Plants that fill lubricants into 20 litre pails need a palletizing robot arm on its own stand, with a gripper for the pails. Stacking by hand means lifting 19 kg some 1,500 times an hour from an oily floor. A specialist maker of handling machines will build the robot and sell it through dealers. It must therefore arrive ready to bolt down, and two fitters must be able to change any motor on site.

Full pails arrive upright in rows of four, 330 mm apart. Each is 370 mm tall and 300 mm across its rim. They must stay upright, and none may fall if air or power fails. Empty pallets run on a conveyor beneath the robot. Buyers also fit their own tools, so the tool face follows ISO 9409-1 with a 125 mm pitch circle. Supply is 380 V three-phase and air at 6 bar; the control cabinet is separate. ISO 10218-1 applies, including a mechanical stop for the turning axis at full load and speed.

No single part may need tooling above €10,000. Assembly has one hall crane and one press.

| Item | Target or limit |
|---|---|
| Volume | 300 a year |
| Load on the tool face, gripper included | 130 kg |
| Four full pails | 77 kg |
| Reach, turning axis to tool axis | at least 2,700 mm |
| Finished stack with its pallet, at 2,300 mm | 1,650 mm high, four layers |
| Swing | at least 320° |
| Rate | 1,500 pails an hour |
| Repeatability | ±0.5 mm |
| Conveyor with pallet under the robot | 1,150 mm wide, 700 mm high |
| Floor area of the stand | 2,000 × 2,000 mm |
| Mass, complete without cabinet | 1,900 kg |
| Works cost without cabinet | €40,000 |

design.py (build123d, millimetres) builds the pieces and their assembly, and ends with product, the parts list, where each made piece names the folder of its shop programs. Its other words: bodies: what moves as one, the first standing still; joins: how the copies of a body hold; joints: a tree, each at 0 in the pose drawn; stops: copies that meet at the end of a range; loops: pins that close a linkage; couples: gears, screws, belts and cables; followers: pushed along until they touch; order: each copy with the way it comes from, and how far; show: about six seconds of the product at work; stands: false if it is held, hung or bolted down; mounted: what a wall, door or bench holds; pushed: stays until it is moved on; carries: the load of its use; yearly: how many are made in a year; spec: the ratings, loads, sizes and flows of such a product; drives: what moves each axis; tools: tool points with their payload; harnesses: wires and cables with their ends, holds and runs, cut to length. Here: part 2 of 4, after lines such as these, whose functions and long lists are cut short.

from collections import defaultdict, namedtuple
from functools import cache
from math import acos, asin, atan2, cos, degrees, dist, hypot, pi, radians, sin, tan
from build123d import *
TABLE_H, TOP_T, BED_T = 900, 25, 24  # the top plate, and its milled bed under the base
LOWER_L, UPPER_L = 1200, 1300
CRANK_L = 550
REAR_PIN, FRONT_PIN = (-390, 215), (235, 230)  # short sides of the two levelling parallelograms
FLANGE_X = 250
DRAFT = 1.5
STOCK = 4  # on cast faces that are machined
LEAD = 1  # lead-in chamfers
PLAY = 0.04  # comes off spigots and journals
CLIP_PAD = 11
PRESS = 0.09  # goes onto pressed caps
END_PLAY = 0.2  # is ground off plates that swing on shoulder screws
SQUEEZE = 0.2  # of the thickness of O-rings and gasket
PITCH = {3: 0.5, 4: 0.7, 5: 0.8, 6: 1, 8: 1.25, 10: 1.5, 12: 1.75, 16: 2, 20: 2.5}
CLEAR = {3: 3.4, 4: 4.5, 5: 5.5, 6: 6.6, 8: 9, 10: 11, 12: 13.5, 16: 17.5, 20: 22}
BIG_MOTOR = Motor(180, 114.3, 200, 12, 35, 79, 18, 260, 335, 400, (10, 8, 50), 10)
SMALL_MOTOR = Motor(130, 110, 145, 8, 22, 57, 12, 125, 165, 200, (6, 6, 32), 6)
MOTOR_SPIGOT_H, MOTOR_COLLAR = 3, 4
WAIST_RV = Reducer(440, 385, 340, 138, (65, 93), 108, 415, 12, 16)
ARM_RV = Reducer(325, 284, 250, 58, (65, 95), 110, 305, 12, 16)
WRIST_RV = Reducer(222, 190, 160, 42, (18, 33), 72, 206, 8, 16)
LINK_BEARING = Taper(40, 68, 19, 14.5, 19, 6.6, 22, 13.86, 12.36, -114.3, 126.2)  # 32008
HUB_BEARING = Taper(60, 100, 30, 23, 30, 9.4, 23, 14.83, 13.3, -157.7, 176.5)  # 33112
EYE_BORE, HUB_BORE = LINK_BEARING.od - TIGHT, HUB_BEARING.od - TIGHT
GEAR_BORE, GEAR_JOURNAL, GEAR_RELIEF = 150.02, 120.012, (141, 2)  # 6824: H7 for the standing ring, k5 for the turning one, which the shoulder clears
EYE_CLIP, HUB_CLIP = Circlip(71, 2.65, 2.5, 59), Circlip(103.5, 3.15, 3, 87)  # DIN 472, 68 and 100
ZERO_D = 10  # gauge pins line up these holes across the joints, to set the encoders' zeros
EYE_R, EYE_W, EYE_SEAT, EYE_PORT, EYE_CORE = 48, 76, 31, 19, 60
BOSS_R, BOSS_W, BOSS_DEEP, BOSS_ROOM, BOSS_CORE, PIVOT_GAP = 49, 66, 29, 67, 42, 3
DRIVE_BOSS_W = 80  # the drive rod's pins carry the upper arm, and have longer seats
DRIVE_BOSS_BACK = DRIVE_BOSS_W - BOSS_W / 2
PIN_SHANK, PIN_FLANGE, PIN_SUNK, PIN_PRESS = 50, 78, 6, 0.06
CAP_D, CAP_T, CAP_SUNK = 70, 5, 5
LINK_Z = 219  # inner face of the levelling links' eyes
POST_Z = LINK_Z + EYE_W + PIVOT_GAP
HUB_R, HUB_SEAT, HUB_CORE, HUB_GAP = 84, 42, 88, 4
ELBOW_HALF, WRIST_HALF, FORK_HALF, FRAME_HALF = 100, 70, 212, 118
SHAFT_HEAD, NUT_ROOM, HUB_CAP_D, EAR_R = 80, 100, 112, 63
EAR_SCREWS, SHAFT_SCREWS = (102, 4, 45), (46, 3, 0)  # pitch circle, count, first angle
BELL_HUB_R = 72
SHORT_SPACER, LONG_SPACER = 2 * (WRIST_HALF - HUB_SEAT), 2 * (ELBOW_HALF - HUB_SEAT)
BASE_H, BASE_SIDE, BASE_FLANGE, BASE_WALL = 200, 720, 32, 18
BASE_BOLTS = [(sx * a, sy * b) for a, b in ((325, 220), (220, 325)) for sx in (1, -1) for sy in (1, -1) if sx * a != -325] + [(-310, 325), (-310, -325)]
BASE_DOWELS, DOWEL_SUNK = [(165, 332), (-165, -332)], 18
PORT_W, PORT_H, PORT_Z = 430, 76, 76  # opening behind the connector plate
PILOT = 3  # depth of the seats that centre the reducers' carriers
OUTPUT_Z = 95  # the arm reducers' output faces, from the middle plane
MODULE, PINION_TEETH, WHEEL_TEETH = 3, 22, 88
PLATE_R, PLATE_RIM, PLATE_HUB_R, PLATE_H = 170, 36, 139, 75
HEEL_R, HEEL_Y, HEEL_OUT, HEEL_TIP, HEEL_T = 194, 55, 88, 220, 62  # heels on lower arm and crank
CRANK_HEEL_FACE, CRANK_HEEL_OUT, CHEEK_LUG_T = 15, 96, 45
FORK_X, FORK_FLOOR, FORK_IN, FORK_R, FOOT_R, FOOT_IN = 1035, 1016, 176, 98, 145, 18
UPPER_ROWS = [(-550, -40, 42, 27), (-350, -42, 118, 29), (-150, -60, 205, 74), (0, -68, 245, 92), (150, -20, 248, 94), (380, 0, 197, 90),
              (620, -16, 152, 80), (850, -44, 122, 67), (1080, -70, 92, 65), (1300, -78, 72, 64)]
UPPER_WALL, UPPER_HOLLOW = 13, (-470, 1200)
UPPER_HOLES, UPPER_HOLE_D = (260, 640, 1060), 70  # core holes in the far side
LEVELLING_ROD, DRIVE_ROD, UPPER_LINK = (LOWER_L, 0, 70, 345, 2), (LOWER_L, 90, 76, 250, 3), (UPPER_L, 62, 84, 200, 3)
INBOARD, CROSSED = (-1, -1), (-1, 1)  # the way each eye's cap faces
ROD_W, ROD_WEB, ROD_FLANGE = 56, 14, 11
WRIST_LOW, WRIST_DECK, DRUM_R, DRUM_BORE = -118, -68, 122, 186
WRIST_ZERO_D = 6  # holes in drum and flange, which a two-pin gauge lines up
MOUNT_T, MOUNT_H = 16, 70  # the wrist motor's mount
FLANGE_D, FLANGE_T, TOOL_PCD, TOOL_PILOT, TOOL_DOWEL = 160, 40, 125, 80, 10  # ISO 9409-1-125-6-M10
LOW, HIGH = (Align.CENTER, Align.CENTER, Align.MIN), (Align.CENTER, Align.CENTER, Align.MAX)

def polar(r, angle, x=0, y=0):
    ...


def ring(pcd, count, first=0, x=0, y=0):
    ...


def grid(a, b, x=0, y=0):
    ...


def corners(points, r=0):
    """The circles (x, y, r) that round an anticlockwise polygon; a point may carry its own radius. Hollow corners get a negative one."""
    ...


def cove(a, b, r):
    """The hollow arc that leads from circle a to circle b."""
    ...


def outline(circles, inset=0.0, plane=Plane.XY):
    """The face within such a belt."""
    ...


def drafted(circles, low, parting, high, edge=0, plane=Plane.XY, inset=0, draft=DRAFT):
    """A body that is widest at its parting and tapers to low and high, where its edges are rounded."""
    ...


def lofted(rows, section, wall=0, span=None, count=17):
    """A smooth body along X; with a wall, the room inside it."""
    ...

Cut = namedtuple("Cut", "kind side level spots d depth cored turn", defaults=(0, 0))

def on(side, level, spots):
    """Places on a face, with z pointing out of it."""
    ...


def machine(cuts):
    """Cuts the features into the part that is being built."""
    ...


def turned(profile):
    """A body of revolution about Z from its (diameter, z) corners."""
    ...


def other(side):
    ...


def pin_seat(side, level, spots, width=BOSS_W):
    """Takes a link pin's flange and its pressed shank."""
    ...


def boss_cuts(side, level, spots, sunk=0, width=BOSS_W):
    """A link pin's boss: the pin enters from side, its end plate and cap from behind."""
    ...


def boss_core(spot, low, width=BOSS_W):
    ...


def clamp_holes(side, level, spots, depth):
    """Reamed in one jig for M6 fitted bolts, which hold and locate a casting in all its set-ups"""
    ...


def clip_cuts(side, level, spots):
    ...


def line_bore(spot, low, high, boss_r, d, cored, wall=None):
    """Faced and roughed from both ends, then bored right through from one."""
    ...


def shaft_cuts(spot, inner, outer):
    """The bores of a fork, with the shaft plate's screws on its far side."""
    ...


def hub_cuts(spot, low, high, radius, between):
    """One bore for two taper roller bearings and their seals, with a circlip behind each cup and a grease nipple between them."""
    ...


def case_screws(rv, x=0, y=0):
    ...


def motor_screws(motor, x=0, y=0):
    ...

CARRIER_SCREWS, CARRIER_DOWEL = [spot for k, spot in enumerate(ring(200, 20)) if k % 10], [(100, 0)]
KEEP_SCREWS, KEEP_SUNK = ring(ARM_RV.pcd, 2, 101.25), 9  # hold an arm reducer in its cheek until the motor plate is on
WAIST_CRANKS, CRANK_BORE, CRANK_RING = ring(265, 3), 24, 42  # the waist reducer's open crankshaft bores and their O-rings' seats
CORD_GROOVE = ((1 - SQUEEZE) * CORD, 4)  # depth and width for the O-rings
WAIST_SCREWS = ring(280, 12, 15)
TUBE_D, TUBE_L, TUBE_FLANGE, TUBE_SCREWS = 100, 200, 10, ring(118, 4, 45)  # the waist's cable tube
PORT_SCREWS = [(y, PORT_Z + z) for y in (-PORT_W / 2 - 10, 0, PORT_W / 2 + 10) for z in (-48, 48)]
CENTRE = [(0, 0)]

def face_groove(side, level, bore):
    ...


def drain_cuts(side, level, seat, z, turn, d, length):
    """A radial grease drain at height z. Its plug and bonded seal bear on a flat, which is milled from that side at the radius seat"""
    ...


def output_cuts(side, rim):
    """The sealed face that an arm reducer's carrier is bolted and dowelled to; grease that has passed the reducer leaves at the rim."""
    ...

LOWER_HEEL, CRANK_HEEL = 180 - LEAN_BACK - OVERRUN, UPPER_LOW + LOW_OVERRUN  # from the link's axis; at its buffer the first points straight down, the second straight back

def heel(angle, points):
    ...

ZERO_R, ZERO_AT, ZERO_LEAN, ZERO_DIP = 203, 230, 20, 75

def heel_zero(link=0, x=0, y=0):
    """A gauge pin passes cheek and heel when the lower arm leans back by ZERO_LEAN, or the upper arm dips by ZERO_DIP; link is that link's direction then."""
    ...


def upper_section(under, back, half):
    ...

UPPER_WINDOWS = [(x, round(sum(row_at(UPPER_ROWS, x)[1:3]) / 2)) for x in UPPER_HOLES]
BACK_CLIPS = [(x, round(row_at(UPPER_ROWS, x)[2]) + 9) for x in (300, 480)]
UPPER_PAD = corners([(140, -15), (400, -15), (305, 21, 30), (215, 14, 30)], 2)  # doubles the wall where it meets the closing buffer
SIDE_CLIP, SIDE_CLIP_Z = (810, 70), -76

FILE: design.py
@cache
def upper_arm_body():
    with BuildPart() as arm:
        add(lofted(UPPER_ROWS, upper_section, count=27))
        for x, half in ((0, ELBOW_HALF), (UPPER_L, WRIST_HALF)):
            add(drafted([(x, 0, HUB_R)], -half - STOCK, 0, half + STOCK))
        add(drafted([(-CRANK_L, 0, BOSS_R)], -BOSS_W / 2 - STOCK, 0, DRIVE_BOSS_BACK + STOCK))
        add(drafted([(*SIDE_CLIP, CLIP_PAD)], SIDE_CLIP_Z - STOCK, -58, -58))
        with Locations(*[on("+Y", y, [(x, 0)])[0] for x, y in BACK_CLIPS]):
            Cylinder(CLIP_PAD, 18, align=HIGH)
    return arm.part


@cache
def upper_arm_rooms():
    with BuildPart() as rooms:
        add(lofted(UPPER_ROWS, upper_section, UPPER_WALL, UPPER_HOLLOW, 22))
        Cylinder(HUB_R - 8, 3 * ELBOW_HALF, mode=Mode.SUBTRACT)  # the hub runs through
        add(drafted(UPPER_PAD, -ELBOW_HALF, 0, ELBOW_HALF, draft=-DRAFT), mode=Mode.SUBTRACT)
        add([drafted([(*spot, UPPER_HOLE_D / 2)], -ELBOW_HALF - 30, -30, -30) for spot in UPPER_WINDOWS])
        for x, half in ((0, ELBOW_HALF), (UPPER_L, WRIST_HALF)):
            add(drafted([(x, 0, HUB_CORE / 2 + 2)], -half - 30, 0, half + 30, draft=1.2))
        add(boss_core((-CRANK_L, 0), -BOSS_W / 2, DRIVE_BOSS_W))
    return rooms.part


UPPER_ARM_CUTS = [*hub_cuts((0, 0), -ELBOW_HALF, ELBOW_HALF, HUB_R, LONG_SPACER), *hub_cuts((UPPER_L, 0), -WRIST_HALF, WRIST_HALF, HUB_R, SHORT_SPACER),
                  *boss_cuts("-Z", -BOSS_W / 2, [(-CRANK_L, 0)], width=DRIVE_BOSS_W),
                  *clip_cuts("-Z", SIDE_CLIP_Z, [SIDE_CLIP]), *[Cut("jig tap", "+Y", y, [(x, 0)], 6, 12) for x, y in BACK_CLIPS],
                  clamp_holes("+Z", 32, [(-440, 15)], 64), clamp_holes("+Z", ELBOW_HALF - 4, UPPER_WINDOWS[::2], 50)]


def make_upper_arm():
    with BuildPart() as arm:
        add(upper_arm_body())
        add(upper_arm_rooms(), mode=Mode.SUBTRACT)
        machine(UPPER_ARM_CUTS)
    return arm.part


CRANK_PARTING, CRANK_RIM = -16, FOOT_R - 11


@cache
def crank_body():
    """Hollowed on the edge that nears the lower arm, which it clears through the closing buffer's whole stroke"""
    hub, end = (0, 0, FOOT_R + 2), (CRANK_L, 0, BOSS_R - 4)
    with BuildPart() as crank:
        add(drafted([hub, (*polar(hub[2] + 60, -33.5), -60), end], 3 - BOSS_W / 2, CRANK_PARTING, 10, 6))
        add(drafted([(0, 0, FOOT_R - 6)], -OUTPUT_Z - PILOT - STOCK, CRANK_PARTING, CRANK_PARTING))
        add(drafted(heel(CRANK_HEEL, [(60, -CRANK_HEEL_FACE), (HEEL_TIP + 8, -CRANK_HEEL_FACE), (HEEL_TIP + 4, 36), (60, 110)]), -CRANK_HEEL_OUT, CRANK_PARTING, CRANK_PARTING + 4, 3))
        add(drafted([(CRANK_L, 0, BOSS_R)], -BOSS_W / 2 - STOCK, CRANK_PARTING, DRIVE_BOSS_BACK + STOCK))
    return crank.part


def crank_rooms():
    return [drafted([(0, 0, FOOT_R - 26)], -48, CRANK_PARTING, 40, 10), boss_core((CRANK_L, 0), -BOSS_W / 2, DRIVE_BOSS_W)]


CRANK_CUTS = [clamp_holes("+Z", 10, [(165, -30), (200, 70), (430, 10)], 42), Cut("ream", "-Z", -CRANK_HEEL_OUT, heel_zero(180 - ZERO_DIP), ZERO_D, 25),
              *output_cuts("-Z", CRANK_RIM), *boss_cuts("-Z", -BOSS_W / 2, [(CRANK_L, 0)], width=DRIVE_BOSS_W)]


def make_crank():
    with BuildPart() as crank:
        add(crank_body())
        add(crank_rooms(), mode=Mode.SUBTRACT)
        machine(CRANK_CUTS)
    return crank.part


BELL_IN, BELL_OUT, BELL_MID = FORK_HALF + HUB_GAP, POST_Z + BOSS_W, POST_Z + BOSS_W / 2


@cache
def bell_crank_body():
    front, rear = (*FRONT_PIN, BOSS_R - 4), (*REAR_PIN, BOSS_R - 4)
    rim = [(0, 0, BELL_HUB_R - 4), front, cove(front, rear, 1300), rear]
    pocket = corners([(-10, 62, 24), (125, 192, 9), (-205, 170, 9)])
    with BuildPart() as crank:
        add(drafted(rim, POST_Z + 5, BELL_MID, BELL_OUT - 5, 7))
        add(drafted(rim, BELL_OUT - 15, BELL_OUT, BELL_OUT, 4, inset=18, draft=6), mode=Mode.SUBTRACT)
        add(drafted(pocket, BELL_MID + 4, BELL_OUT - 14, BELL_OUT - 14, 4, draft=6), mode=Mode.SUBTRACT)
        add(drafted(rim, POST_Z, POST_Z, BELL_MID - 8, 4, inset=18, draft=6), mode=Mode.SUBTRACT)
        add(drafted([(0, 0, BELL_HUB_R)], BELL_IN - STOCK, BELL_MID, BELL_OUT + STOCK))
        for pin in (FRONT_PIN, REAR_PIN):
            add(drafted([(*pin, BOSS_R)], POST_Z - STOCK, BELL_MID, BELL_OUT + STOCK))
    return crank.part


def bell_crank_rooms():
    return [drafted([(0, 0, HUB_CORE / 2 + 2)], BELL_IN - 30, BELL_MID, BELL_OUT + 30, draft=1.2), boss_core(FRONT_PIN, POST_Z), boss_core(REAR_PIN, POST_Z)]


BELL_CRANK_CUTS = [clamp_holes("+Z", BELL_MID + 4, [(-12, 92), (85, 174), (-140, 160)], 14),
                   *hub_cuts((0, 0), BELL_IN, BELL_OUT, BELL_HUB_R - 1, SHORT_SPACER), Cut("seat", "+Z", BELL_OUT, CENTRE, HUB_CAP_D, CAP_T, HUB_BEARING.od),
                   *boss_cuts("-Z", POST_Z, [REAR_PIN]), *boss_cuts("-Z", POST_Z, [FRONT_PIN], CAP_SUNK)]


def make_bell_crank():
    with BuildPart() as crank:
        add(bell_crank_body())
        add(bell_crank_rooms(), mode=Mode.SUBTRACT)
        machine(BELL_CRANK_CUTS)
    return crank.part


@cache
def rod_body(length, bow, depth, knee, bays):
    """A ribbed I-section between two eyes; a bowed one bends at its knees."""
    def middle(x):
        return bow * min(1, x / knee, (length - x) / knee)

    half, inner = depth / 2, depth / 2 - ROD_FLANGE
    stations = [(0, 12), *[(x, 150) for x in (knee, length - knee) if bow], (length, 12)]
    ribs = [EYE_R + 2, *[knee + (length - 2 * knee) * k / bays for k in range(bays + 1)], length - EYE_R - 2]
    with BuildPart() as rod:
        rim = [(x, middle(x) - half, r) for x, r in stations] + [(x, middle(x) + half, r) for x, r in stations[::-1]]
        add(drafted(corners(rim), -ROD_W / 2, 0, ROD_W / 2, 4))
        add([drafted([(x, 0, EYE_R)], -EYE_W / 2 - STOCK, 0, EYE_W / 2 + STOCK) for x in (0, length)])
        for a, b in zip(ribs, ribs[1:]):
            bay = corners([(x, middle(x) + y) for x, y in ((a + 6, -inner), (b - 6, -inner), (b - 6, inner), (a + 6, inner))], 10)
            add([drafted(bay, ROD_WEB / 2, ROD_W / 2 + 1, ROD_W / 2 + 1, 5, draft=4),
                 drafted(bay, -ROD_W / 2 - 1, -ROD_W / 2 - 1, -ROD_WEB / 2, 5, draft=4)], mode=Mode.SUBTRACT)
    return rod.part


def rod_rooms(length):
    return [drafted([(x, 0, EYE_CORE / 2 + 1)], -EYE_W / 2 - 25, 0, EYE_W / 2 + 25, draft=1.2) for x in (0, length)]


def rod_cuts(sizes, caps):
    length, bow, _, knee, _ = sizes
    cuts = [clamp_holes("+Z", ROD_WEB / 2, [(x, bow / 2) for x in (knee / 2, length - knee / 2)] + [(length / 2 + 60, bow)], ROD_WEB + 1)]
    for x, s in zip((0, length), caps):
        side, level, eye = "+Z" if s > 0 else "-Z", s * EYE_W / 2, [(x, 0)]
        cuts += [*line_bore(*eye, -EYE_W / 2, EYE_W / 2, EYE_R, EYE_BORE, EYE_CORE), Cut("seat", side, level, eye, CAP_D, CAP_T + CAP_SUNK, LINK_BEARING.od),
                 Cut("recess", other(side), s * (EYE_SEAT - (EYE_CLIP.slot - EYE_CLIP.thickness) / 2) - level, eye, EYE_CLIP.groove, EYE_CLIP.slot, EYE_BORE),
                 Cut("jig tap", *(("+X", x + EYE_R) if x else ("-X", -EYE_R)), [(0, s * EYE_PORT)], 10, 18)]
    return cuts


def cast_rod(sizes, caps):
    with BuildPart() as rod:
        add(rod_body(*sizes))
        add(rod_rooms(sizes[0]), mode=Mode.SUBTRACT)
        machine(rod_cuts(sizes, caps))
    return rod.part


def make_levelling_rod():
    return cast_rod(LEVELLING_ROD, INBOARD)


def make_upper_link():
    return cast_rod(UPPER_LINK, CROSSED)


def make_drive_rod():
    return cast_rod(DRIVE_ROD, INBOARD)


TIE_SPOT, TIE_D, TIE_BOSS_R = (280, 186), 25, 26  # the frames' tie slides out sideways, and the motor then lifts off its mount
WRIST_FRAME = [(0, 0, BELL_HUB_R), (66, WRIST_LOW + 32, 30), (262, WRIST_LOW + 16, 14), (316, 130, -40), (*TIE_SPOT, TIE_BOSS_R), (274, 208, 32), (*FRONT_PIN, BOSS_R - 3)]
WRIST_FRAME.append(cove(WRIST_FRAME[-1], WRIST_FRAME[0], 500))
WRIST_WINDOW = corners([(74, -70, 12), (208, -70, 12), (208, 196, 12), (74, 46, 30)])
FRAME_PARTING, WRIST_BOSS_Z = WRIST_HALF + HUB_GAP + 16, LINK_Z - PIVOT_GAP
WRIST_PIN_FLOOR = WRIST_BOSS_Z - BOSS_W + BOSS_DEEP
TIE_SCREWS = [(TIE_SPOT[1], s * 98) for s in (1, -1)]
WRIST_CLIPS = [(130, -94), (250, 150)]
BOX_X, BOX_SCREWS = 120, 60
J4 = [(FLANGE_X, 0)]


@cache
def wrist_body():
    inner = WRIST_HALF + HUB_GAP
    with BuildPart() as wrist:
        add(drafted([(*J4[0], DRUM_R)], WRIST_LOW - STOCK, WRIST_LOW - STOCK, WRIST_DECK - 3, 8, Plane.XZ.reverse()))
        ends = corners(grid(2 * DRUM_R, (WRIST_DECK - WRIST_LOW + STOCK) / 2, FLANGE_X, (WRIST_DECK + WRIST_LOW - STOCK - 3) / 2), 6)
        add(drafted(ends, -DRUM_R - 1, 0, DRUM_R + 1), mode=Mode.INTERSECT)  # draft on the drum's ends
        for s in (1, -1):
            low, high = sorted((s * (inner + 4), s * (FRAME_HALF - 3)))
            add(drafted(WRIST_FRAME, low, s * FRAME_PARTING, high, 7))
            add(drafted(WRIST_WINDOW, low, s * FRAME_PARTING, high, draft=-DRAFT), mode=Mode.SUBTRACT)
            add(drafted([(0, 0, EAR_R + 1)], *sorted((s * inner, s * FRAME_PARTING, s * (FRAME_HALF + STOCK)))))
        add([drafted([(*spot, CLIP_PAD)], -FRAME_HALF - STOCK, 10 - FRAME_HALF, 10 - FRAME_HALF) for spot in WRIST_CLIPS])
        add(drafted([(*FRONT_PIN, BOSS_R)], FRAME_PARTING, FRAME_PARTING, LINK_Z - PIVOT_GAP + STOCK))
        extrude(outline(corners([(90, WRIST_DECK - 22), (FLANGE_X - 50, WRIST_DECK - 22), (FLANGE_X - 50, WRIST_DECK), (90, WRIST_DECK)], 4)), inner + 12, both=True)
    return wrist.part


@cache
def wrist_rooms():
    with BuildPart() as rooms:
        with Locations(*on("+Y", WRIST_LOW - 10, J4)):
            Cylinder(DRUM_BORE / 2 - STOCK, MOUNT_H - 6, align=LOW)
        Cylinder(SHAFT_HEAD / 2 - STOCK, 2 * FRAME_HALF + 20)
        with Locations((*FRONT_PIN, WRIST_PIN_FLOOR - STOCK)):  # the pin's end plate comes in through the far frame
            Cylinder(BOSS_CORE / 2, BOSS_W, align=LOW)
            Cylinder(BOSS_ROOM / 2 + 1.5, WRIST_PIN_FLOOR + FRAME_HALF + 20, align=HIGH)
    return rooms.part


WRIST_CUTS = [*[clamp_holes(side, s * (FRAME_HALF - 3), [(70, -92), (240, 60), (128, 128)], 40) for side, s in (("+Z", 1), ("-Z", -1))],
              *shaft_cuts((0, 0), WRIST_HALF + HUB_GAP, FRAME_HALF), Cut("bore", "+Z", FRAME_HALF, CENTRE, NUT_ROOM, 20, SHAFT_HEAD - 2 * STOCK), Cut("seat", "+Z", FRAME_HALF, CENTRE, HUB_CAP_D, CAP_T, NUT_ROOM),
              *pin_seat("+Z", WRIST_BOSS_Z, [FRONT_PIN]),
              Cut("recess", "+Z", WRIST_PIN_FLOOR, [FRONT_PIN], BOSS_ROOM + 1, STOCK + 2, PIN_SHANK),
              Cut("jig ream", "-Z", 3 - FRAME_HALF, [TIE_SPOT], TIE_D, 2 * FRAME_HALF), Cut("jig tap", "+X", TIE_SPOT[0] + TIE_BOSS_R, TIE_SCREWS, 8, 18),
              Cut("face", "-Y", WRIST_LOW, J4, 2 * DRUM_R + 2, STOCK, DRUM_BORE - 2 * STOCK), Cut("seat", "-Y", WRIST_LOW, J4, DRUM_BORE, MOUNT_H - MOUNT_T + 2, DRUM_BORE - 2 * STOCK - 30),
              Cut("tap", "-Y", WRIST_LOW, case_screws(WRIST_RV, FLANGE_X), 8, 22), Cut("tap", "-Y", WRIST_DECK - 22, [(BOX_X, s * BOX_SCREWS) for s in (1, -1)], 6, 24),
              *clip_cuts("-Z", -FRAME_HALF, WRIST_CLIPS), Cut("jig ream", "+X", FLANGE_X + DRUM_R, [(WRIST_LOW + 15, 0)], WRIST_ZERO_D, 9)]


def make_wrist_housing():
    with BuildPart() as wrist:
        add(wrist_body())
        add(wrist_rooms(), mode=Mode.SUBTRACT)
        machine(WRIST_CUTS)
    return wrist.part


# ======== Turned pieces: outside and inside as (diameter, z) corners from bottom to top

Round = namedtuple("Round", "outside inside thread groove", defaults=((), None, None))


def steps(z, *lands, lead=0.5):
    """Corners for lands (diameter, end) that start at z, with both ends chamfered: inward for a shaft, or outward, by a negative lead, for a bore."""
    points = []
    for d, end in lands:
        points, z = [*points, (d, z), (d, end)], end
    (d0, z0), (d1, z1) = points[0], points[-1]
    return [(d0 - 2 * lead, z0), (d0, z0 + abs(lead)), *points[1:-1], (d1, z1 - abs(lead)), (d1 - 2 * lead, z1)]


def seal_track(profile, d, *ends):
    """Gives the land of diameter d a cone at these ends, which leads it into its lip seal (DIN 3760)."""
    drop, out = 4 if d <= 50 else 5, list(profile)
    for z in ends:
        k = min((k for k, corner in enumerate(out) if corner[0] == d), key=lambda k: abs(out[k][1] - z))
        s = 1 if out[k - 1][0] == d else -1
        first, last = sorted((k, k + s * (out[k][1] != z)))
        out[first:last + 1] = [(d, z - s * drop), (d - drop, z)][::s]
    return out


def bush(od, bore, length):
    return Round(steps(0, (od, length)), steps(0, (bore, length), lead=-0.5))


def lathe_part(shape, cuts=()):
    with BuildPart() as part:
        inside = shape.inside or [(0, shape.outside[0][1]), (0, shape.outside[-1][1])]
        add(turned([*shape.outside, *inside[::-1]]))
        if shape.thread:
            d, pitch, z = shape.thread
            add(turned([(d - 2 * pitch, z - RELIEF), (d + 1, z - RELIEF), (d + 1, z), (d - 2 * pitch, z)]), mode=Mode.SUBTRACT)
        if shape.groove:
            d, z, width = shape.groove
            add(turned([(d, z), (2 * d, z), (2 * d, z + width), (d, z + width)]), mode=Mode.SUBTRACT)
        if cuts:
            machine(cuts)
    return part.part


RELIEF = 3
COLLAR_D, COLLAR_H = 50, PIVOT_GAP + EYE_SEAT - LINK_BEARING.width
PIN_NUT_Z = PIVOT_GAP + EYE_SEAT + EYE_CLIP.thickness + LINK_BEARING.width
CONE_BACK = HUB_SEAT - HUB_BEARING.width  # from a hub's face to the back of its bearing's inner ring
ELBOW_NUT_Z, WRIST_NUT_Z = BELL_IN + HUB_SEAT + SHORT_SPACER + HUB_BEARING.width, FRAME_HALF - 18

LINK_PIN, DRIVE_PIN = (Round(seal_track(steps(1 + BOSS_DEEP - width, (PIN_SHANK + PIN_PRESS, -PIN_SUNK), (PIN_FLANGE, PIVOT_GAP - 1), (COLLAR_D, COLLAR_H), (LINK_BEARING.bore, PIN_NUT_Z + 11), lead=1),
                                        COLLAR_D, COLLAR_H), thread=(40, 1.5, PIN_NUT_Z + 1)) for width in (BOSS_W, DRIVE_BOSS_W))
# Four M10 of class 10.9, at 70 N m, clamp a pin's flange with 168 kN: it stays shut up to 2.4 kN m, and the hardened plate bears on its boss with 125 MPa.
# Their threads begin PIN_FREE inside the pin, so that 25 mm of each screw stretch.
PIN_SCREWS, PIN_FREE, END_PLATE_T = ring(30, 4, 45), 12, 12
END_PLATE = Round(steps(0, (BOSS_ROOM - 1, END_PLATE_T)))
END_PLATE_CUTS = [Cut("jig", "+Z", END_PLATE_T, PIN_SCREWS, CLEAR[10], END_PLATE_T + 1)]
PIVOT_CAP, HUB_CAP = (Round(steps(0, (d + PRESS, CAP_T))) for d in (CAP_D, HUB_CAP_D))
CAP_CUTS = [Cut("jig tap", "+Z", CAP_T, CENTRE, 6, CAP_T + 2)]  # plugged; vents old grease, and takes the screw that jacks the cap out
ELBOW_SHAFT, WRIST_SHAFT = (Round(seal_track(steps(-outer, (SHAFT_HEAD - PLAY, CONE_BACK - half), (HUB_BEARING.bore, nut + 12.5), lead=1.25), SHAFT_HEAD - PLAY, CONE_BACK - half), thread=(60, 2, nut + 1))
                            for outer, half, nut in ((FORK_HALF, ELBOW_HALF, ELBOW_NUT_Z), (FRAME_HALF, WRIST_HALF, WRIST_NUT_Z)))
ELBOW_SLEEVE, WRIST_SLEEVE = (Round(seal_track(steps(0, (SHAFT_HEAD - PLAY, length)), SHAFT_HEAD - PLAY, 0, length), steps(0, (HUB_BEARING.bore + PLAY, length), lead=-0.5))
                              for length in (BELL_IN - ELBOW_HALF + 2 * CONE_BACK, WRIST_NUT_Z - WRIST_HALF + CONE_BACK))
# Each spacer is turned MATCH too long, and ground to the measured gap of its own pair of bearings less 0.03 of preload; the nut then clamps it solid.
# The collars keep the long ones centred in their bores until the shaft is in.
MATCH, SPACER_D, SPACER_COLLAR = 0.8, 70, (HUB_BEARING.od - 1.5, 8)
PIN_SPACER = Round(steps(0, (47, EYE_CLIP.thickness), lead=0.2), steps(0, (LINK_BEARING.bore + 0.2, EYE_CLIP.thickness), lead=-0.2))
ELBOW_SPACER, HUB_SPACER = (Round(steps(0, (SPACER_D, (length - SPACER_COLLAR[1]) / 2), (SPACER_COLLAR[0], (length + SPACER_COLLAR[1]) / 2), (SPACER_D, length)),
                                  steps(0, (HUB_BEARING.bore + 0.4, length), lead=-1)) for length in (LONG_SPACER, SHORT_SPACER))
TIE_BAR = Round(steps(3 - FRAME_HALF, (TIE_D - PLAY, FRAME_HALF - 3), lead=1))
SHAFT_PLATE_T = 10
SHAFT_PLATE = Round(steps(0, (2 * EAR_R - 2, SHAFT_PLATE_T), lead=1))
SHAFT_PLATE_CUTS = [Cut("jig", "+Z", SHAFT_PLATE_T, ring(*screws), CLEAR[d], SHAFT_PLATE_T + 1) for screws, d in ((EAR_SCREWS, 8), (SHAFT_SCREWS, 10))]


def shaft_end(shaft):
    return [Cut("jig tap", "-Z", shaft.outside[0][1], ring(*SHAFT_SCREWS), 10, 24)]


def pin_threads(pin):
    low = pin.outside[0][1]
    return [Cut("jig", "-Z", low, PIN_SCREWS, CLEAR[10], PIN_FREE), Cut("jig tap", "-Z", low + PIN_FREE, PIN_SCREWS, 10, 18)]


def make_link_pin():
    return lathe_part(LINK_PIN, pin_threads(LINK_PIN))


def make_drive_pin():
    return lathe_part(DRIVE_PIN, pin_threads(DRIVE_PIN))


def make_pin_end_plate():
    return lathe_part(END_PLATE, END_PLATE_CUTS)


def make_wrist_tie():
    return lathe_part(TIE_BAR)


def make_pin_spacer():
    return lathe_part(PIN_SPACER)


def make_pivot_cap():
    return lathe_part(PIVOT_CAP, CAP_CUTS)


def make_hub_cap():
    return lathe_part(HUB_CAP, CAP_CUTS)


def make_elbow_shaft():
    return lathe_part(ELBOW_SHAFT, shaft_end(ELBOW_SHAFT))


def make_wrist_shaft():
    return lathe_part(WRIST_SHAFT, shaft_end(WRIST_SHAFT))


def make_elbow_sleeve():
    return lathe_part(ELBOW_SLEEVE)


def make_wrist_sleeve():
    return lathe_part(WRIST_SLEEVE)


def make_elbow_spacer():
    return lathe_part(ELBOW_SPACER)


def make_hub_spacer():
    return lathe_part(HUB_SPACER)


def make_shaft_plate():
    return lathe_part(SHAFT_PLATE, SHAFT_PLATE_CUTS)


TUBE_BORE, LINER_DROP, LINER_TOP, LINER_BORE = TUBE_D - 10, 36, TUBE_L + 8, 80
CABLE_TUBE = Round(seal_track(steps(-PILOT, (TUBE_D + 2 - PLAY, 0), (WAIST_RV.bore - 0.3, TUBE_FLANGE), (TUBE_D, TUBE_L), lead=1), TUBE_D, TUBE_L), steps(-PILOT, (TUBE_BORE, TUBE_L), lead=-0.5),
                   groove=(WAIST_RV.bore - 2 * CORD_GROOVE[0], (TUBE_FLANGE - CORD_GROOVE[1]) / 2, CORD_GROOVE[1]))
CABLE_TUBE_CUTS = [Cut("jig", "-Z", 0, TUBE_SCREWS, CLEAR[6], TUBE_FLANGE + 1)]
# Keeps the cables off the steel tube and the edge of the base's deck
TUBE_LINER = Round(steps(-LINER_DROP, (TUBE_BORE - 1, TUBE_L - 30), (TUBE_BORE + PRESS, TUBE_L), (TUBE_D - 2, LINER_TOP)), steps(-LINER_DROP, (LINER_BORE, LINER_TOP), lead=-2.5))


def make_tube_liner():
    return lathe_part(TUBE_LINER)


def make_cable_tube():
    return lathe_part(CABLE_TUBE, CABLE_TUBE_CUTS)


BACKLASH, WHEEL_W, WHEEL_BORE, WHEEL_Z, WHEEL_SCREWS, GREASE_HOLES = 0.15, 24, 121, 131, ring(146, 6), ring(205, 6, 30)
PINION_W, PINION_L, PINION_RECESS, SLEEVE_D = 28, 91, 15, 50

WAIST_WHEEL = Round(steps(0, (MODULE * (WHEEL_TEETH + 2), WHEEL_W), (128, WHEEL_W + 6)), steps(0, (WHEEL_BORE, WHEEL_W + 6), lead=-0.5))
WAIST_WHEEL_CUTS = [Cut("bore", "+Z", WHEEL_W, WHEEL_SCREWS, 14, 9), Cut("jig", "+Z", WHEEL_W, WHEEL_SCREWS, CLEAR[8], WHEEL_W + 1),
                    Cut("jig", "+Z", WHEEL_W, GREASE_HOLES, CLEAR[6], WHEEL_W + 1)]
WAIST_PINION = Round(steps(0, (MODULE * (PINION_TEETH + 2), PINION_W), (SLEEVE_D, PINION_L)), steps(0, (44, PINION_RECESS), (BIG_MOTOR.shaft, PINION_L), lead=-0.5))
PINION_WASHER = bush(43, CLEAR[10], 4)


def tooth_gaps(teeth):
    """The spaces between involute teeth of 20 degrees, with a tooth on +X."""
    pitch = MODULE * teeth / 2
    base, root, tip = pitch * cos(radians(20)), pitch - 1.25 * MODULE, pitch + MODULE + 0.5

    def half_gap(r):
        lean = acos(base / max(r, base))
        return degrees((pi * MODULE / 2 + BACKLASH) / (2 * pitch) - tan(radians(20)) + radians(20) + tan(lean) - lean)

    radii = [max(root, base) + (tip - max(root, base)) * k / 5 for k in range(6)]
    with BuildSketch() as gap:
        with BuildLine():
            flanks = [Spline([polar(r, s * half_gap(r)) for r in radii]) for s in (1, -1)]
            Line(flanks[0] @ 1, flanks[1] @ 1)
            Polyline(flanks[0] @ 0, *[polar(root, s * half_gap(root)) for s in (1, -1) if root < base], flanks[1] @ 0)
        make_face()
    return [Rot(0, 0, 360 * (k + 0.5) / teeth) * gap.face() for k in range(teeth)]


def make_waist_wheel():
    with BuildPart() as wheel:
        add(lathe_part(WAIST_WHEEL, WAIST_WHEEL_CUTS))
        extrude(tooth_gaps(WHEEL_TEETH), WHEEL_W, dir=(0, 0, 1), mode=Mode.SUBTRACT)
    return wheel.part


def make_pinion_washer():
    return lathe_part(PINION_WASHER)


def keyway_top(motor):
    return motor.shaft / 2 + 0.4 * motor.key[1] + 0.1  # DIN 6885


def make_waist_pinion():
    with BuildPart() as pinion:
        add(lathe_part(WAIST_PINION))
        extrude(tooth_gaps(PINION_TEETH), PINION_W, dir=(0, 0, 1), mode=Mode.SUBTRACT)
        Box(keyway_top(BIG_MOTOR), BIG_MOTOR.key[0], PINION_L, align=(Align.MIN, Align.CENTER, Align.MIN), mode=Mode.SUBTRACT)
    return pinion.part


MOUNT_PORTS = [(76, 0), (-76, 0)]
MOTOR_MOUNT = Round(steps(0, (WRIST_RV.od + 4, MOUNT_T), (DRUM_BORE - 3 * PLAY, MOUNT_H), lead=1),
                    steps(0, (WRIST_RV.spigot, 9), (168, 44), (42, MOUNT_H - 13), (52, MOUNT_H - 5), (SMALL_MOTOR.spigot, MOUNT_H), lead=-1))
MOTOR_MOUNT_CUTS = [Cut("jig", "-Z", 0, case_screws(WRIST_RV), CLEAR[8], MOUNT_T + 1), Cut("jig tap", "+Z", MOUNT_H, motor_screws(SMALL_MOTOR), 8, 16), Cut("jig tap", "+Z", MOUNT_H, MOUNT_PORTS, 10, 29)]
TOOL_SCREWS, FLANGE_SCREWS, TOOL_PIN = ring(TOOL_PCD, 6, 30), ring(TOOL_PCD, 6)[1:], [(TOOL_PCD / 2, 0)]
CARRIER_PILOT = 62
FLANGE_PIN_L, FLANGE_PIN_HEAD = 30, 12  # a pilot centres each face of the flange, and a diamond pin clocks it
FLANGE_PINS_MEET = 21.5  # the two stand end to end between the floors of two blind holes, so that neither can walk out
TOOL_FLANGE = Round(steps(0, (FLANGE_D, FLANGE_T), (CARRIER_PILOT - PLAY, FLANGE_T + PILOT), lead=1))
FLANGE_RING, FLANGE_SUMP, FLANGE_DRAIN_AT = 95, 16, 45  # the O-ring's bore, and the way out for used grease, midway between two bolt holes
FLANGE_DRAIN = drain_cuts("+Z", FLANGE_T, FLANGE_D / 2 - 1, 27, FLANGE_DRAIN_AT, 5, FLANGE_D / 2 - FLANGE_SUMP)
TOOL_FLANGE_CUTS = [Cut("seat", "-Z", 0, CENTRE, TOOL_PILOT, 8), Cut("bore", "-Z", 0, FLANGE_SCREWS, 20, 15), Cut("tap", "-Z", 0, TOOL_SCREWS, 10, 18), face_groove("+Z", FLANGE_T, FLANGE_RING),
                    Cut("jig", "-Z", 0, TOOL_SCREWS, 8.5, FLANGE_T + 1), Cut("jig", "-Z", 0, FLANGE_SCREWS, CLEAR[12], FLANGE_T + 1), Cut("ream", "-Z", 0, TOOL_PIN, TOOL_DOWEL, FLANGE_T + 1),
                    Cut("jig", "+Z", FLANGE_T + PILOT, [polar(FLANGE_SUMP, FLANGE_DRAIN_AT)], 8, 19), *FLANGE_DRAIN, Cut("jig ream", "+X", FLANGE_D / 2, [(0, FLANGE_T / 2)], WRIST_ZERO_D, 8)]


def make_wrist_motor_mount():
    return lathe_part(MOTOR_MOUNT, MOTOR_MOUNT_CUTS)


def make_tool_flange():
    return lathe_part(TOOL_FLANGE, TOOL_FLANGE_CUTS)


# ======== Flat pieces: a rim, the windows cut with it, and the holes drilled afterwards

Flat = namedtuple("Flat", "thickness rim windows cuts", defaults=((), ()))


def discs(d, spots):
    return [[(*spot, d / 2)] for spot in spots]


def flat_part(flat):
    with BuildPart() as part:
        extrude(outline(flat.rim), flat.thickness, dir=(0, 0, 1))
        for window in flat.windows:
            extrude(outline(window), flat.thickness, dir=(0, 0, 1), mode=Mode.SUBTRACT)
        if flat.cuts:
            machine(flat.cuts)
    return part.part


# ---- Pedestal
TABLE_W, TABLE_L, TUBE, TUBE_WALL, TUBE_R, BEAM_AT = 1400, 1650, 100, 5, 8, 310
LEG_X, LEG_Y = (TABLE_W - TUBE) / 2, (TABLE_L - TUBE) / 2
FOOT_PLATE = Flat(20, corners(grid(125, 125), 15), discs(24, grid(90, 90)))  # for M20 floor anchors
LEG_CAP = Flat(5, corners(grid(TUBE / 2, TUBE / 2), TUBE_R), discs(6, CENTRE))
HAND_HOLE, HAND_HOLE_D, COVER_SCREWS = (-80, -60), 300, (326, 10, 0)  # under the waist's bore and the loom's clamp
TOP_PLATE = Flat(TOP_T, corners(grid(475, 550), 150), discs(HAND_HOLE_D, [HAND_HOLE]),
                 [clamp_holes("+Z", TOP_T, grid(180, 430), TOP_T + 1), Cut("jig tap", "+Z", BED_T, BASE_BOLTS, 20, BED_T + 5), Cut("ream", "+Z", BED_T, BASE_DOWELS, 16, DOWEL_SUNK),
                  Cut("jig tap", "-Z", 0, ring(*COVER_SCREWS, *HAND_HOLE), 6, 13)])
BED_HALF = BASE_SIDE / 2 + 10
TUBES = {"Leg": TABLE_H - FOOT_PLATE.thickness - LEG_CAP.thickness, "Long beam": TABLE_L - 2 * TUBE, "End beam": TABLE_W - 2 * TUBE,
         "Cross beam": 2 * BEAM_AT - TUBE, "Stub beam": LEG_X - BEAM_AT - TUBE}


def square_tube(length):
    with BuildPart() as tube:
        with BuildSketch():
            RectangleRounded(TUBE, TUBE, TUBE_R)
            RectangleRounded(TUBE - 2 * TUBE_WALL, TUBE - 2 * TUBE_WALL, TUBE_R - TUBE_WALL, mode=Mode.SUBTRACT)
        extrude(amount=length / 2, both=True)
    return tube.part


def make_leg():
    return square_tube(TUBES["Leg"])


def make_long_beam():
    return square_tube(TUBES["Long beam"])


def make_end_beam():
    return square_tube(TUBES["End beam"])


def make_cross_beam():
    return square_tube(TUBES["Cross beam"])


def make_stub_beam():
    return square_tube(TUBES["Stub beam"])


def make_foot_plate():
    return flat_part(FOOT_PLATE)


def make_leg_cap():
    return flat_part(LEG_CAP)


def make_top_plate():
    with BuildPart() as plate:
        add(flat_part(TOP_PLATE))
        with Locations((0, 0, BED_T)):
            Box(TABLE_W, 2 * BED_HALF, TOP_T, align=LOW, mode=Mode.SUBTRACT)
    return plate.part


# ---- Base fittings
FLOOR_COVER = Flat(3, [(0, 0, HAND_HOLE_D / 2 + 25)], discs(CLEAR[6], ring(*COVER_SCREWS)))
FLOOR_GASKET = Flat(3, FLOOR_COVER.rim, [*discs(HAND_HOLE_D, CENTRE), *FLOOR_COVER.windows])
PANEL_SCREWS = [(y, z - PORT_Z) for y, z in PORT_SCREWS]
POWER_X, AIR_X, IO_X, SIGNAL_X, BOARD_X, CELL_X = -140, -52, -18, 22, 108, 190
POWER_SCREWS, BOARD_HOLES = grid(65, 16, POWER_X), grid(47, 28)
BOARD_W, BOARD_H, BOARD_T, STANDOFF = 104, 66, 1.6, 8
PANEL_RIM = corners(grid(PORT_W / 2 + 22, PORT_H / 2 + 20), 6)
PANEL_T = 6
CONNECTOR_PLATE = Flat(PANEL_T, PANEL_RIM, [corners(grid(57, 18, POWER_X), 3), *discs(CLEAR[6], PANEL_SCREWS), *discs(16.3, [(AIR_X, 0), (IO_X, 0)]), *discs(25.3, [(SIGNAL_X, 0), (CELL_X, 0)])],
                       [Cut("jig tap", "+Z", PANEL_T, POWER_SCREWS, 4, PANEL_T + 2), Cut("jig tap", "+Z", PANEL_T, [(x + BOARD_X, y) for x, y in BOARD_HOLES], 3, PANEL_T + 2)])
PLATE_GASKET = Flat(3, PANEL_RIM, [corners(grid(PORT_W / 2, PORT_H / 2), 15), *discs(CLEAR[6], PANEL_SCREWS)])
GASKET_GAP = (1 - SQUEEZE) * PLATE_GASKET.thickness


def make_floor_cover():
    return flat_part(FLOOR_COVER)


def make_floor_gasket():
    return flat_part(FLOOR_GASKET)


def make_connector_plate():
    return flat_part(CONNECTOR_PLATE)


def make_plate_gasket():
    return flat_part(PLATE_GASKET)


def make_encoder_board():
    with BuildPart() as board:
        Box(BOARD_W, BOARD_H, BOARD_T, align=LOW)
        with Locations(*BOARD_HOLES):
            Hole(1.6)
    return board.part


# ---- Gripper; heights from the top of its frame
STATIONS, STATION_PITCH, RAIL_X = 4, 330, 140
PROFILE_W, PROFILE_H, SLOT_W, SLOT_LIP, SLOT_ROOM, SLOT_DEEP, CORE_D = 40, 80, 8.2, 4.5, 20, 12.2, 6.8  # slot 8 profile
RAIL_L, CROSS_L = STATIONS * STATION_PITCH, 2 * RAIL_X - PROFILE_W
CROSS_AT = [s * y for s in (1, -1) for y in (100, (RAIL_L - PROFILE_W) / 2)]
CORES = [(0, s * PROFILE_H / 4) for s in (1, -1)]
ADAPTER_W, ADAPTER_L, ADAPTER_T, ADAPTER_BOSS = 2 * RAIL_X + PROFILE_W, 240, 15, 5
ADAPTER_SCREWS = grid(RAIL_X, 45) + grid(RAIL_X, 100)
POST_L, POST_SPOTS, HOSE_SPOT = 60, grid(RAIL_X, 138), (70, 152)
CYLINDER_SIDE, CYLINDER_L, CYLINDER_SCREWS, ROD_OUT, STROKE = 65.5, 70, grid(23.25, 23.25), 8, 25  # ISO 21287, 50 x 25
PAIL_R, BRACKET_R, BRACKET_W, BRACKET_T, BRACKET_L, PIVOT_DROP = 150, 136, 25, 20, 115, 78
FINGER_SHEET, LINK_R, LINK_L, ROD_SPACER_L = 10, 70, 40, 20
FINGER_T, JOINT_PLAY = FINGER_SHEET - END_PLAY, END_PLAY / 2
BRACKET_SPOTS = ring(2 * BRACKET_R, 4, 45)
BRACKET_DOWELS, BRACKET_DOWEL, FINGER_BUSH = [(8, 5), (-8, -5)], (4, 12), (8, 10, 8)
STATION_DOWELS = [polar(y, angle + 90, *polar(BRACKET_R + x, angle)) for angle in range(45, 360, 90) for x, y in BRACKET_DOWELS]
SPIDER_HALF = BRACKET_T / 2 + JOINT_PLAY + FINGER_T
GRIPPER_POST, ROD_SPACER = bush(25, CLEAR[8], POST_L), bush(18, CLEAR[10], ROD_SPACER_L)
STATION_PLATE = Flat(10, corners(grid(ADAPTER_W / 2, STATION_PITCH / 2 - 1), 4),
                     [*discs(24, CENTRE), *[corners(grid(a, b, x, y), 14) for a, b, x, y in ((36, 62, 92, 0), (36, 62, -92, 0), (44, 38, 0, 98), (44, 38, 0, -98))]],
                     [Cut("jig", "+Z", 10, POST_SPOTS + CYLINDER_SCREWS, CLEAR[8], 11), Cut("jig", "+Z", 10, BRACKET_SPOTS, CLEAR[6], 11), Cut("jig tap", "+Z", 10, [HOSE_SPOT], 6, 12),
                      Cut("ream", "-Z", 0, STATION_DOWELS, BRACKET_DOWEL[0], 11)])
LID_DISC = Flat(6, [(0, 0, PAIL_R)], discs(200, CENTRE), [Cut("jig", "-Z", 0, BRACKET_SPOTS, CLEAR[6], 7)])
SINK_D = 13.5
SPIDER = Flat(15, corners([polar(y, 90 * k + 90, *polar(x, 90 * k)) for k in range(4) for x, y in ((LINK_R + 12, -SPIDER_HALF), (LINK_R + 12, SPIDER_HALF), (SPIDER_HALF, SPIDER_HALF))], 4), (),
              [Cut("jig", "+Z", 15, CENTRE, CLEAR[10], 16), *[Cut("jig tap", side, s * SPIDER_HALF, [(t * LINK_R, 7.5)], 6, 13) for side, s, t in (("-Y", -1, 1), ("+X", 1, 1), ("+Y", 1, -1), ("-X", -1, -1))]])
DECK_Z = -PROFILE_H - POST_L
UNDER_Z = DECK_Z - STATION_PLATE.thickness
SPIDER_Z = DECK_Z - ROD_OUT - ROD_SPACER_L - SPIDER.thickness
FINGER_PIN = (LINK_R - BRACKET_R, SPIDER_Z + SPIDER.thickness / 2 - LINK_L - UNDER_Z + PIVOT_DROP)
# The hook lies outside the pivot, so that a pail's weight draws it shut
FINGER = Flat(FINGER_T, corners([(-76, 23, 9), (-76, 3, 9), (17, -20, 10), (17, -116, 2), (6, -116, 1.5), (6, -121, 1.5), (31, -134, 4), (31, 12, 18)]),
              cuts=[Cut("ream", "-Z", 0, CENTRE, FINGER_BUSH[1], FINGER_SHEET + 1), Cut("jig tap", "-Z", 0, [FINGER_PIN], 6, FINGER_SHEET + 2)])
FINGER_LINK = Flat(FINGER_T, [(0, 0, 10), (0, -LINK_L, 10)], cuts=[Cut("ream", "-Z", 0, [(0, 0), (0, -LINK_L)], FINGER_BUSH[1], FINGER_SHEET + 1)])
BRACKET_CUTS = [Cut("jig tap", "+Z", 0, CENTRE, 6, 14), Cut("jig tap", "-Z", -BRACKET_L, CENTRE, 6, 16), Cut("jig tap", "-Y", -BRACKET_T / 2, [(0, -PIVOT_DROP)], 6, 13),
                Cut("ream", "+Z", 0, BRACKET_DOWELS, BRACKET_DOWEL[0], BRACKET_DOWEL[1] / 2)]
RAIL_SCREWS = [(y, z) for _, y in CORES for z in CROSS_AT]
RAIL_SEATS = Cut("bore", "+X", PROFILE_W / 2, RAIL_SCREWS, 14, 12.5)  # the screws' heads pass the slot's lips and bear on its floor
RAIL_CUTS = [Cut("jig", "+X", PROFILE_W / 2, RAIL_SCREWS, CLEAR[8], PROFILE_W + 1),
             Cut("jig tap", "+Z", RAIL_L / 2, CORES[:1], 8, 11), Cut("jig tap", "-Z", -RAIL_L / 2, CORES[:1], 8, 11)]
CROSS_CUTS = [Cut("jig tap", "+Z", CROSS_L / 2, CORES, 8, 24), Cut("jig tap", "-Z", -CROSS_L / 2, CORES, 8, 24)]
ADAPTER_CUTS = [Cut("jig", "+Z", ADAPTER_T, ADAPTER_SCREWS, CLEAR[8], ADAPTER_T), Cut("jig", "+Z", ADAPTER_T, TOOL_SCREWS, CLEAR[10], ADAPTER_T),
                Cut("ream", "+Z", ADAPTER_T, TOOL_PIN, TOOL_DOWEL, 9)]


def profile_section():
    """Outline and void of the 40 x 80 extrusion."""
    w, h = PROFILE_W / 2, PROFILE_H / 2
    half = [(SLOT_W / 2, 0), (SLOT_W / 2, SLOT_LIP), (SLOT_ROOM / 2, SLOT_LIP), (SLOT_ROOM / 2, 7.8), (5.6, SLOT_DEEP)]
    slot = [(-u, v) for u, v in half] + half[::-1]
    rim = []
    for angle, out, along, centres in ((0, w, h, (-h / 2, h / 2)), (90, h, w, (0,)), (180, w, h, (-h / 2, h / 2)), (270, h, w, (0,))):
        edge = [(2 - along, 0), *[(c + u, v) for c in centres for u, v in slot], (along - 2, 0)]
        rim += [tuple(round(c, 3) for c in polar(u, angle + 90, *polar(out - v, angle))) for u, v in edge]
    return rim, [(16, -7), (16, 7), (10, 7), (4, 13), (-4, 13), (-10, 7), (-16, 7), (-16, -7), (-10, -7), (-4, -13), (4, -13), (10, -7)]


def profile(length, cuts):
    rim, void = profile_section()
    with BuildPart() as bar:
        with BuildSketch():
            Polygon(*rim, align=None)
            Polygon(*void, align=None, mode=Mode.SUBTRACT)
            with Locations(*CORES):
                Circle(CORE_D / 2, mode=Mode.SUBTRACT)
        extrude(amount=length / 2, both=True)
        machine(cuts)
    return bar.part


def make_gripper_rail():
    return profile(RAIL_L, [*RAIL_CUTS, RAIL_SEATS])


def make_cross_member():
    return profile(CROSS_L, CROSS_CUTS)


def make_adapter_plate():
    with BuildPart() as plate:
        Box(ADAPTER_W, ADAPTER_L, ADAPTER_T, align=LOW)
        Cylinder((TOOL_PILOT - PLAY) / 2, ADAPTER_T + ADAPTER_BOSS, align=LOW)
        chamfer(plate.faces().sort_by(Axis.Z)[-1].edges(), LEAD)
        machine(ADAPTER_CUTS)
    return plate.part


def make_gripper_post():
    return lathe_part(GRIPPER_POST)


def make_rod_spacer():
    return lathe_part(ROD_SPACER)


def make_station_plate():
    return flat_part(STATION_PLATE)


def make_lid_disc():
    with BuildPart() as disc:
        add(flat_part(LID_DISC))
        with Locations(*on("-Z", 0, BRACKET_SPOTS)):
            CounterSinkHole(CLEAR[6] / 2, SINK_D / 2, counter_sink_angle=90)
    return disc.part


def make_spider():
    return flat_part(SPIDER)


def make_finger():
    return flat_part(FINGER)


def make_finger_link():
    return flat_part(FINGER_LINK)


def make_finger_bracket():
    with BuildPart() as bracket:
        Box(BRACKET_W, BRACKET_T, BRACKET_L, align=HIGH)
        machine(BRACKET_CUTS)
    return bracket.part


# ======== Bought parts

def thread(d, start, end, male=False, pitch=None, spots=CENTRE):
    return [{"male": male, "d": d, "pitch": pitch or PITCH[d], "from": [*spot, start], "to": [*spot, end]} for spot in spots]


def sleeve(od, bore, low, high):
    return turned([(bore, low), (od, low), (od, high), (bore, high)])


def hexagon(across, low, high):
    with BuildPart() as prism:
        with BuildSketch(Plane.XY.offset(low)):
            RegularPolygon(across / 2, 6, major_radius=False)
        extrude(amount=high - low)
    return prism.part


HEADS = {3: (5.5, 2.5), 4: (7, 3), 6: (10, 5), 8: (13, 6), 10: (16, 8), 12: (18, 10), 16: (24, 14), 20: (30, 17)}


def make_screw(d, length):
    head, key = HEADS[d]
    with BuildPart() as screw:
        add(turned([(0, -length), (0.9 * d, -length), (d, 0.05 * d - length), (d, 0), (head, 0), (head, 0.9 * d), (head - 0.2 * d, d), (0, d)]))
        add(hexagon(key, 0.45 * d, d), mode=Mode.SUBTRACT)
    return screw.part


def make_hex_screw(d, length):
    with BuildPart() as screw:
        add([turned([(0, -length), (0.9 * d, -length), (d, 0.05 * d - length), (d, 0), (0, 0)]), hexagon(HEADS[d][0], 0, 0.64 * d)])
    return screw.part


def make_set_screw(d, length):
    with BuildPart() as screw:
        add(turned([(0, -length), (0.8 * d, -length), (d, 0.1 * d - length), (d, 0), (0, 0)]))
        add(hexagon(d / 2, -0.4 * length, 0), mode=Mode.SUBTRACT)
    return screw.part


def make_sunk_screw():
    with BuildPart() as screw:
        add(turned([(0, -20), (6, -20), (6, -3.72), (13.44, 0), (0, 0)]))
        add(hexagon(4, -2.5, 0), mode=Mode.SUBTRACT)
    return screw.part


def make_shoulder_screw(d, length, size, tip):
    head = HEADS[d][0]
    with BuildPart() as screw:
        add(turned([(0, -tip), (size, -tip), (size, 0), (d - PLAY, 0), (d - PLAY, length), (head, length), (head, length + 0.7 * d), (0, length + 0.7 * d)]))
        add(hexagon(d / 2, length + 0.3 * d, length + d), mode=Mode.SUBTRACT)
    return screw.part


WASHER_T, LUG_T = 0.7, 0.8  # under the earth screw


def make_earth_washer():
    with BuildPart() as washer:
        add(sleeve(11, 6.4, 0, WASHER_T))
        with PolarLocations(5.5, 8):
            Box(2.4, 1.6, WASHER_T, align=LOW, mode=Mode.SUBTRACT)
    return washer.part


DOWEL_OVER = {4: 0.012, 10: 0.015, 16: 0.018}  # tolerance m6


def make_dowel(d, length):
    return lathe_part(Round(steps(0, (d, length))))


def make_diamond_pin(d, length, head):
    """The head is relieved to two lands, on Y. Set with X toward the other pin or the pilot, it stops the part from turning, and takes up 0.1 in their distance."""
    with BuildPart() as pin:
        add(lathe_part(Round(steps(0, (d + DOWEL_OVER[d], length - head), (d - PLAY, length)))))
        with BuildSketch(Plane.XY.offset(length - head)):
            Circle(d)
            Polygon((0.4 * d, 0), (0, 0.65 * d), (-0.4 * d, 0), (0, -0.65 * d), mode=Mode.SUBTRACT)
        extrude(amount=head, mode=Mode.SUBTRACT)
    return pin.part


def make_lock_nut(d, od, height):
    with BuildPart() as nut:
        add(turned([(d, 0), (od - 8, 0), (od, 2.5), (od, height), (d, height)]))
        with PolarLocations(od / 2, 4):
            Box(6, 7, height, align=LOW, mode=Mode.SUBTRACT)
    return nut.part


def make_circlip(clip):
    """As it lies in its groove; the lugs for the pliers are left off"""
    with BuildPart() as circlip:
        add(sleeve(clip.groove, clip.inside, 0, clip.thickness))
        Box(clip.groove, clip.groove / 8, clip.thickness, align=(Align.MIN, Align.CENTER, Align.MIN), mode=Mode.SUBTRACT)
        with Locations(*[polar((clip.groove + clip.inside) / 4 - 0.7, s * 13) for s in (1, -1)]):
            Hole(1.25)
    return circlip.part


def make_cup(bearing):
    low, high = (0.08 + 2 * (z - bearing.apex) * tan(radians(bearing.angle)) for z in (0, bearing.cup))
    return turned([(low, 0), (bearing.od - 2, 0), (bearing.od, 1), (bearing.od, bearing.cup), (high, bearing.cup)])


def make_cone(bearing):
    """The inner ring with its rollers and cage."""
    taper, length, front = tan(radians(bearing.angle - bearing.lean)), 0.68 * bearing.cone, bearing.width - bearing.cone
    low, high = bearing.width - 0.87 * bearing.cone, bearing.width - 0.19 * bearing.cone
    small, large = (0.1 + 2 * (z - bearing.apex) * tan(radians(2 * bearing.lean - bearing.angle)) for z in (low, high))
    cage, flare, lip = (bearing.bore + bearing.od) / 2 + 0.4 * bearing.roller, 0.82 * bearing.cone * tan(radians(bearing.lean)), 0.24 * bearing.roller
    rim = 0.07 * bearing.cone
    with BuildPart() as cone:
        add(turned([(cage - flare - lip, low - rim), (cage - flare, low - rim), (cage + flare, high + rim), (cage + flare - lip, high + rim)]))
        with Locations(*[Rot(0, 0, 360 * k / bearing.count) * Pos(0, 0, bearing.apex) * Rot(0, bearing.lean, 0) * Pos(0, 0, bearing.along) for k in range(bearing.count)]):
            Cone((bearing.along - length / 2) * taper, (bearing.along + length / 2) * taper, length)
        add(turned([(bearing.bore, front), (small + lip, front), (small + lip, low), (small, low), (large, high), (large + 3 * lip, high),
                    (large + 3 * lip, bearing.width), (bearing.bore + 2, bearing.width), (bearing.bore, bearing.width - 1)]))
    return cone.part


def make_gear_bearing(outer):
    """Ball bearing 6824; the inner ring carries the balls' envelope."""
    with BuildPart() as race:
        add(sleeve(150, 140, 0, 16) if outer else sleeve(130, 120, 0, 16))
        with Locations((0, 0, 8)):
            Torus(67.5, 4.5 + 0.04 * outer, mode=Mode.SUBTRACT if outer else Mode.ADD)
    return race.part


def make_lip_seal(bore, od, width):
    return turned([(bore + 2, 0), (od, 0), (od, width), (od - 4, width), (od - 4, 2), (bore + 6, 2), (bore + 5, width - 1), (bore, width - 1), (bore, width - 2.5)])


def make_o_ring(bore, cord):
    with BuildPart() as seal:
        Torus((bore + cord) / 2, cord / 2)
    return seal.part


CARRIER_WASHER = (30, 17, 3)
BONDED_SEALS = {6: 1, 10: 1.5}  # thickness by thread; steel ring and rubber lip are drawn as one


def make_bonded_seal(d):
    return sleeve(HEADS[d][0], d + 0.7, 0, BONDED_SEALS[d])


def make_reducer_case(rv):
    (low, high), spigot = rv.flange, rv.spigot - PLAY
    neck = 166 if rv is WRIST_RV else spigot
    with BuildPart() as case:
        add([sleeve(spigot, rv.carrier + 0.1, 5, high + 8), sleeve(rv.od, rv.carrier + 0.1, low, high), sleeve(neck, rv.carrier + 0.1, high, rv.top)])
        add(sleeve(rv.od, rv.spigot - 2 * CORD_GROOVE[0], high + 2, high + 2 + CORD_GROOVE[1]), mode=Mode.SUBTRACT)
        with Locations(*[(0, 0, z) for z in main_rows(rv)]):
            Torus(rv.carrier / 2, 5.05, mode=Mode.SUBTRACT)
        with Locations(*case_screws(rv)):
            Hole(CLEAR[rv.screw] / 2)
        if rv is ARM_RV:
            machine([Cut("bore", "+Z", high, KEEP_SCREWS, CLEAR[8], high - low), Cut("bore", "+Z", high, KEEP_SCREWS, 14, KEEP_SUNK)])
    return case.part


def main_rows(rv):
    """Heights of the two rows of the built-in main bearing."""
    return 14, rv.flange[1] - 6


def carrier_core(rv):
    with BuildPart() as carrier:
        add(sleeve(rv.carrier - PLAY, rv.bore, 0, rv.top))
        with Locations(*[(0, 0, z) for z in main_rows(rv)]):
            Torus(rv.carrier / 2, 5)
    return carrier.part


def make_waist_carrier():
    with BuildPart() as carrier:
        add(carrier_core(WAIST_RV))
        machine([Cut("bore", "+Z", WAIST_RV.top, CENTRE, GEAR_BORE, 16), Cut("bore", "-Z", 0, WAIST_SCREWS, 16, 32), Cut("bore", "-Z", 0, WAIST_CRANKS, CRANK_BORE, 20)])
        with Locations(*on("+Z", WAIST_RV.top, ring(265, 3))):  # the crankshafts' spur gears
            add(turned([(0, 0), (35, 0), (35, 3), (100, 3), (100, 19), (0, 19)]))
    return carrier.part


def make_centre_gear():
    with BuildPart() as gear:
        add(lathe_part(Round(steps(WAIST_RV.top - 16, (GEAR_JOURNAL, WAIST_RV.top), (128, WAIST_RV.top + 3), (164, WHEEL_Z), (WHEEL_BORE - PLAY, WHEEL_Z + WHEEL_W + 6), (GEAR_JOURNAL, WHEEL_Z + WHEEL_W + 21.5)))))
        machine([Cut("bore", "+Z", 200, CENTRE, TUBE_D + 4, 200), Cut("bore", "+Z", WHEEL_Z, WHEEL_SCREWS, 8, 18)])
    return gear.part


def planet_carrier(rv, sun, cuts):
    """A carrier whose three spur gears lie in a room that opens, by the centre bore, on its output face."""
    planet = rv.carrier / 4
    with BuildPart() as carrier:
        add(carrier_core(rv))
        with Locations(*on("+Z", 8, ring(sun + planet + 1, 3, 60))):
            Cylinder(planet / 2 + 2, 18, align=LOW, mode=Mode.SUBTRACT)
            add(turned([(0, 0), (14, 0), (14, 3), (planet, 3), (planet, 15), (14, 15), (14, 18), (0, 18)]))
        machine(cuts)
    return carrier.part


ARM_SUN, WRIST_SUN = 30, 24
ARM_DRIVE_H, WRIST_DRIVE_H = ARM_RV.flange[1] + PLATE_H, WRIST_RV.flange[1] + MOUNT_H  # from the output face to the motor's flange
GEAR_WEB = 12


def make_arm_carrier():
    return planet_carrier(ARM_RV, ARM_SUN, [Cut("bore", "+Z", ARM_RV.top, CARRIER_SCREWS, CLEAR[16], ARM_RV.top), Cut("bore", "+Z", ARM_RV.top, CARRIER_DOWEL, 16, ARM_RV.top),
                                            Cut("bore", "+Z", ARM_RV.top, CARRIER_DOWEL, CLEAR[16], ARM_RV.top - 25)])


def make_wrist_carrier():
    return planet_carrier(WRIST_RV, WRIST_SUN, [Cut("bore", "-Z", 0, CENTRE, CARRIER_PILOT, PILOT + 1), Cut("bore", "-Z", 0, FLANGE_SCREWS, 12, 24), Cut("bore", "-Z", 0, TOOL_PIN, TOOL_DOWEL, 12)])


def make_input_gear(motor, height, sun, hub):
    end, top = height - motor.shaft_l, height - MOTOR_COLLAR - 0.5
    with BuildPart() as gear:
        add(lathe_part(Round(seal_track(steps(10, (sun, 28), (hub, top), lead=1), hub, 28),
                             steps(10, (HEADS[motor.tip][0] + 1.5, end - GEAR_WEB), (CLEAR[motor.tip], end), (motor.shaft, top), lead=-0.5))))
        with Locations((0, 0, end)):
            Box(keyway_top(motor), motor.key[0], motor.shaft_l, align=(Align.MIN, Align.CENTER, Align.MIN), mode=Mode.SUBTRACT)
    return gear.part


def power_socket(motor):
    return 0, -motor.side / 2 - 14, motor.stack - 28


def encoder_socket(motor):
    return 0, -0.3 * motor.side - 10, (motor.brake + motor.encoder) / 2
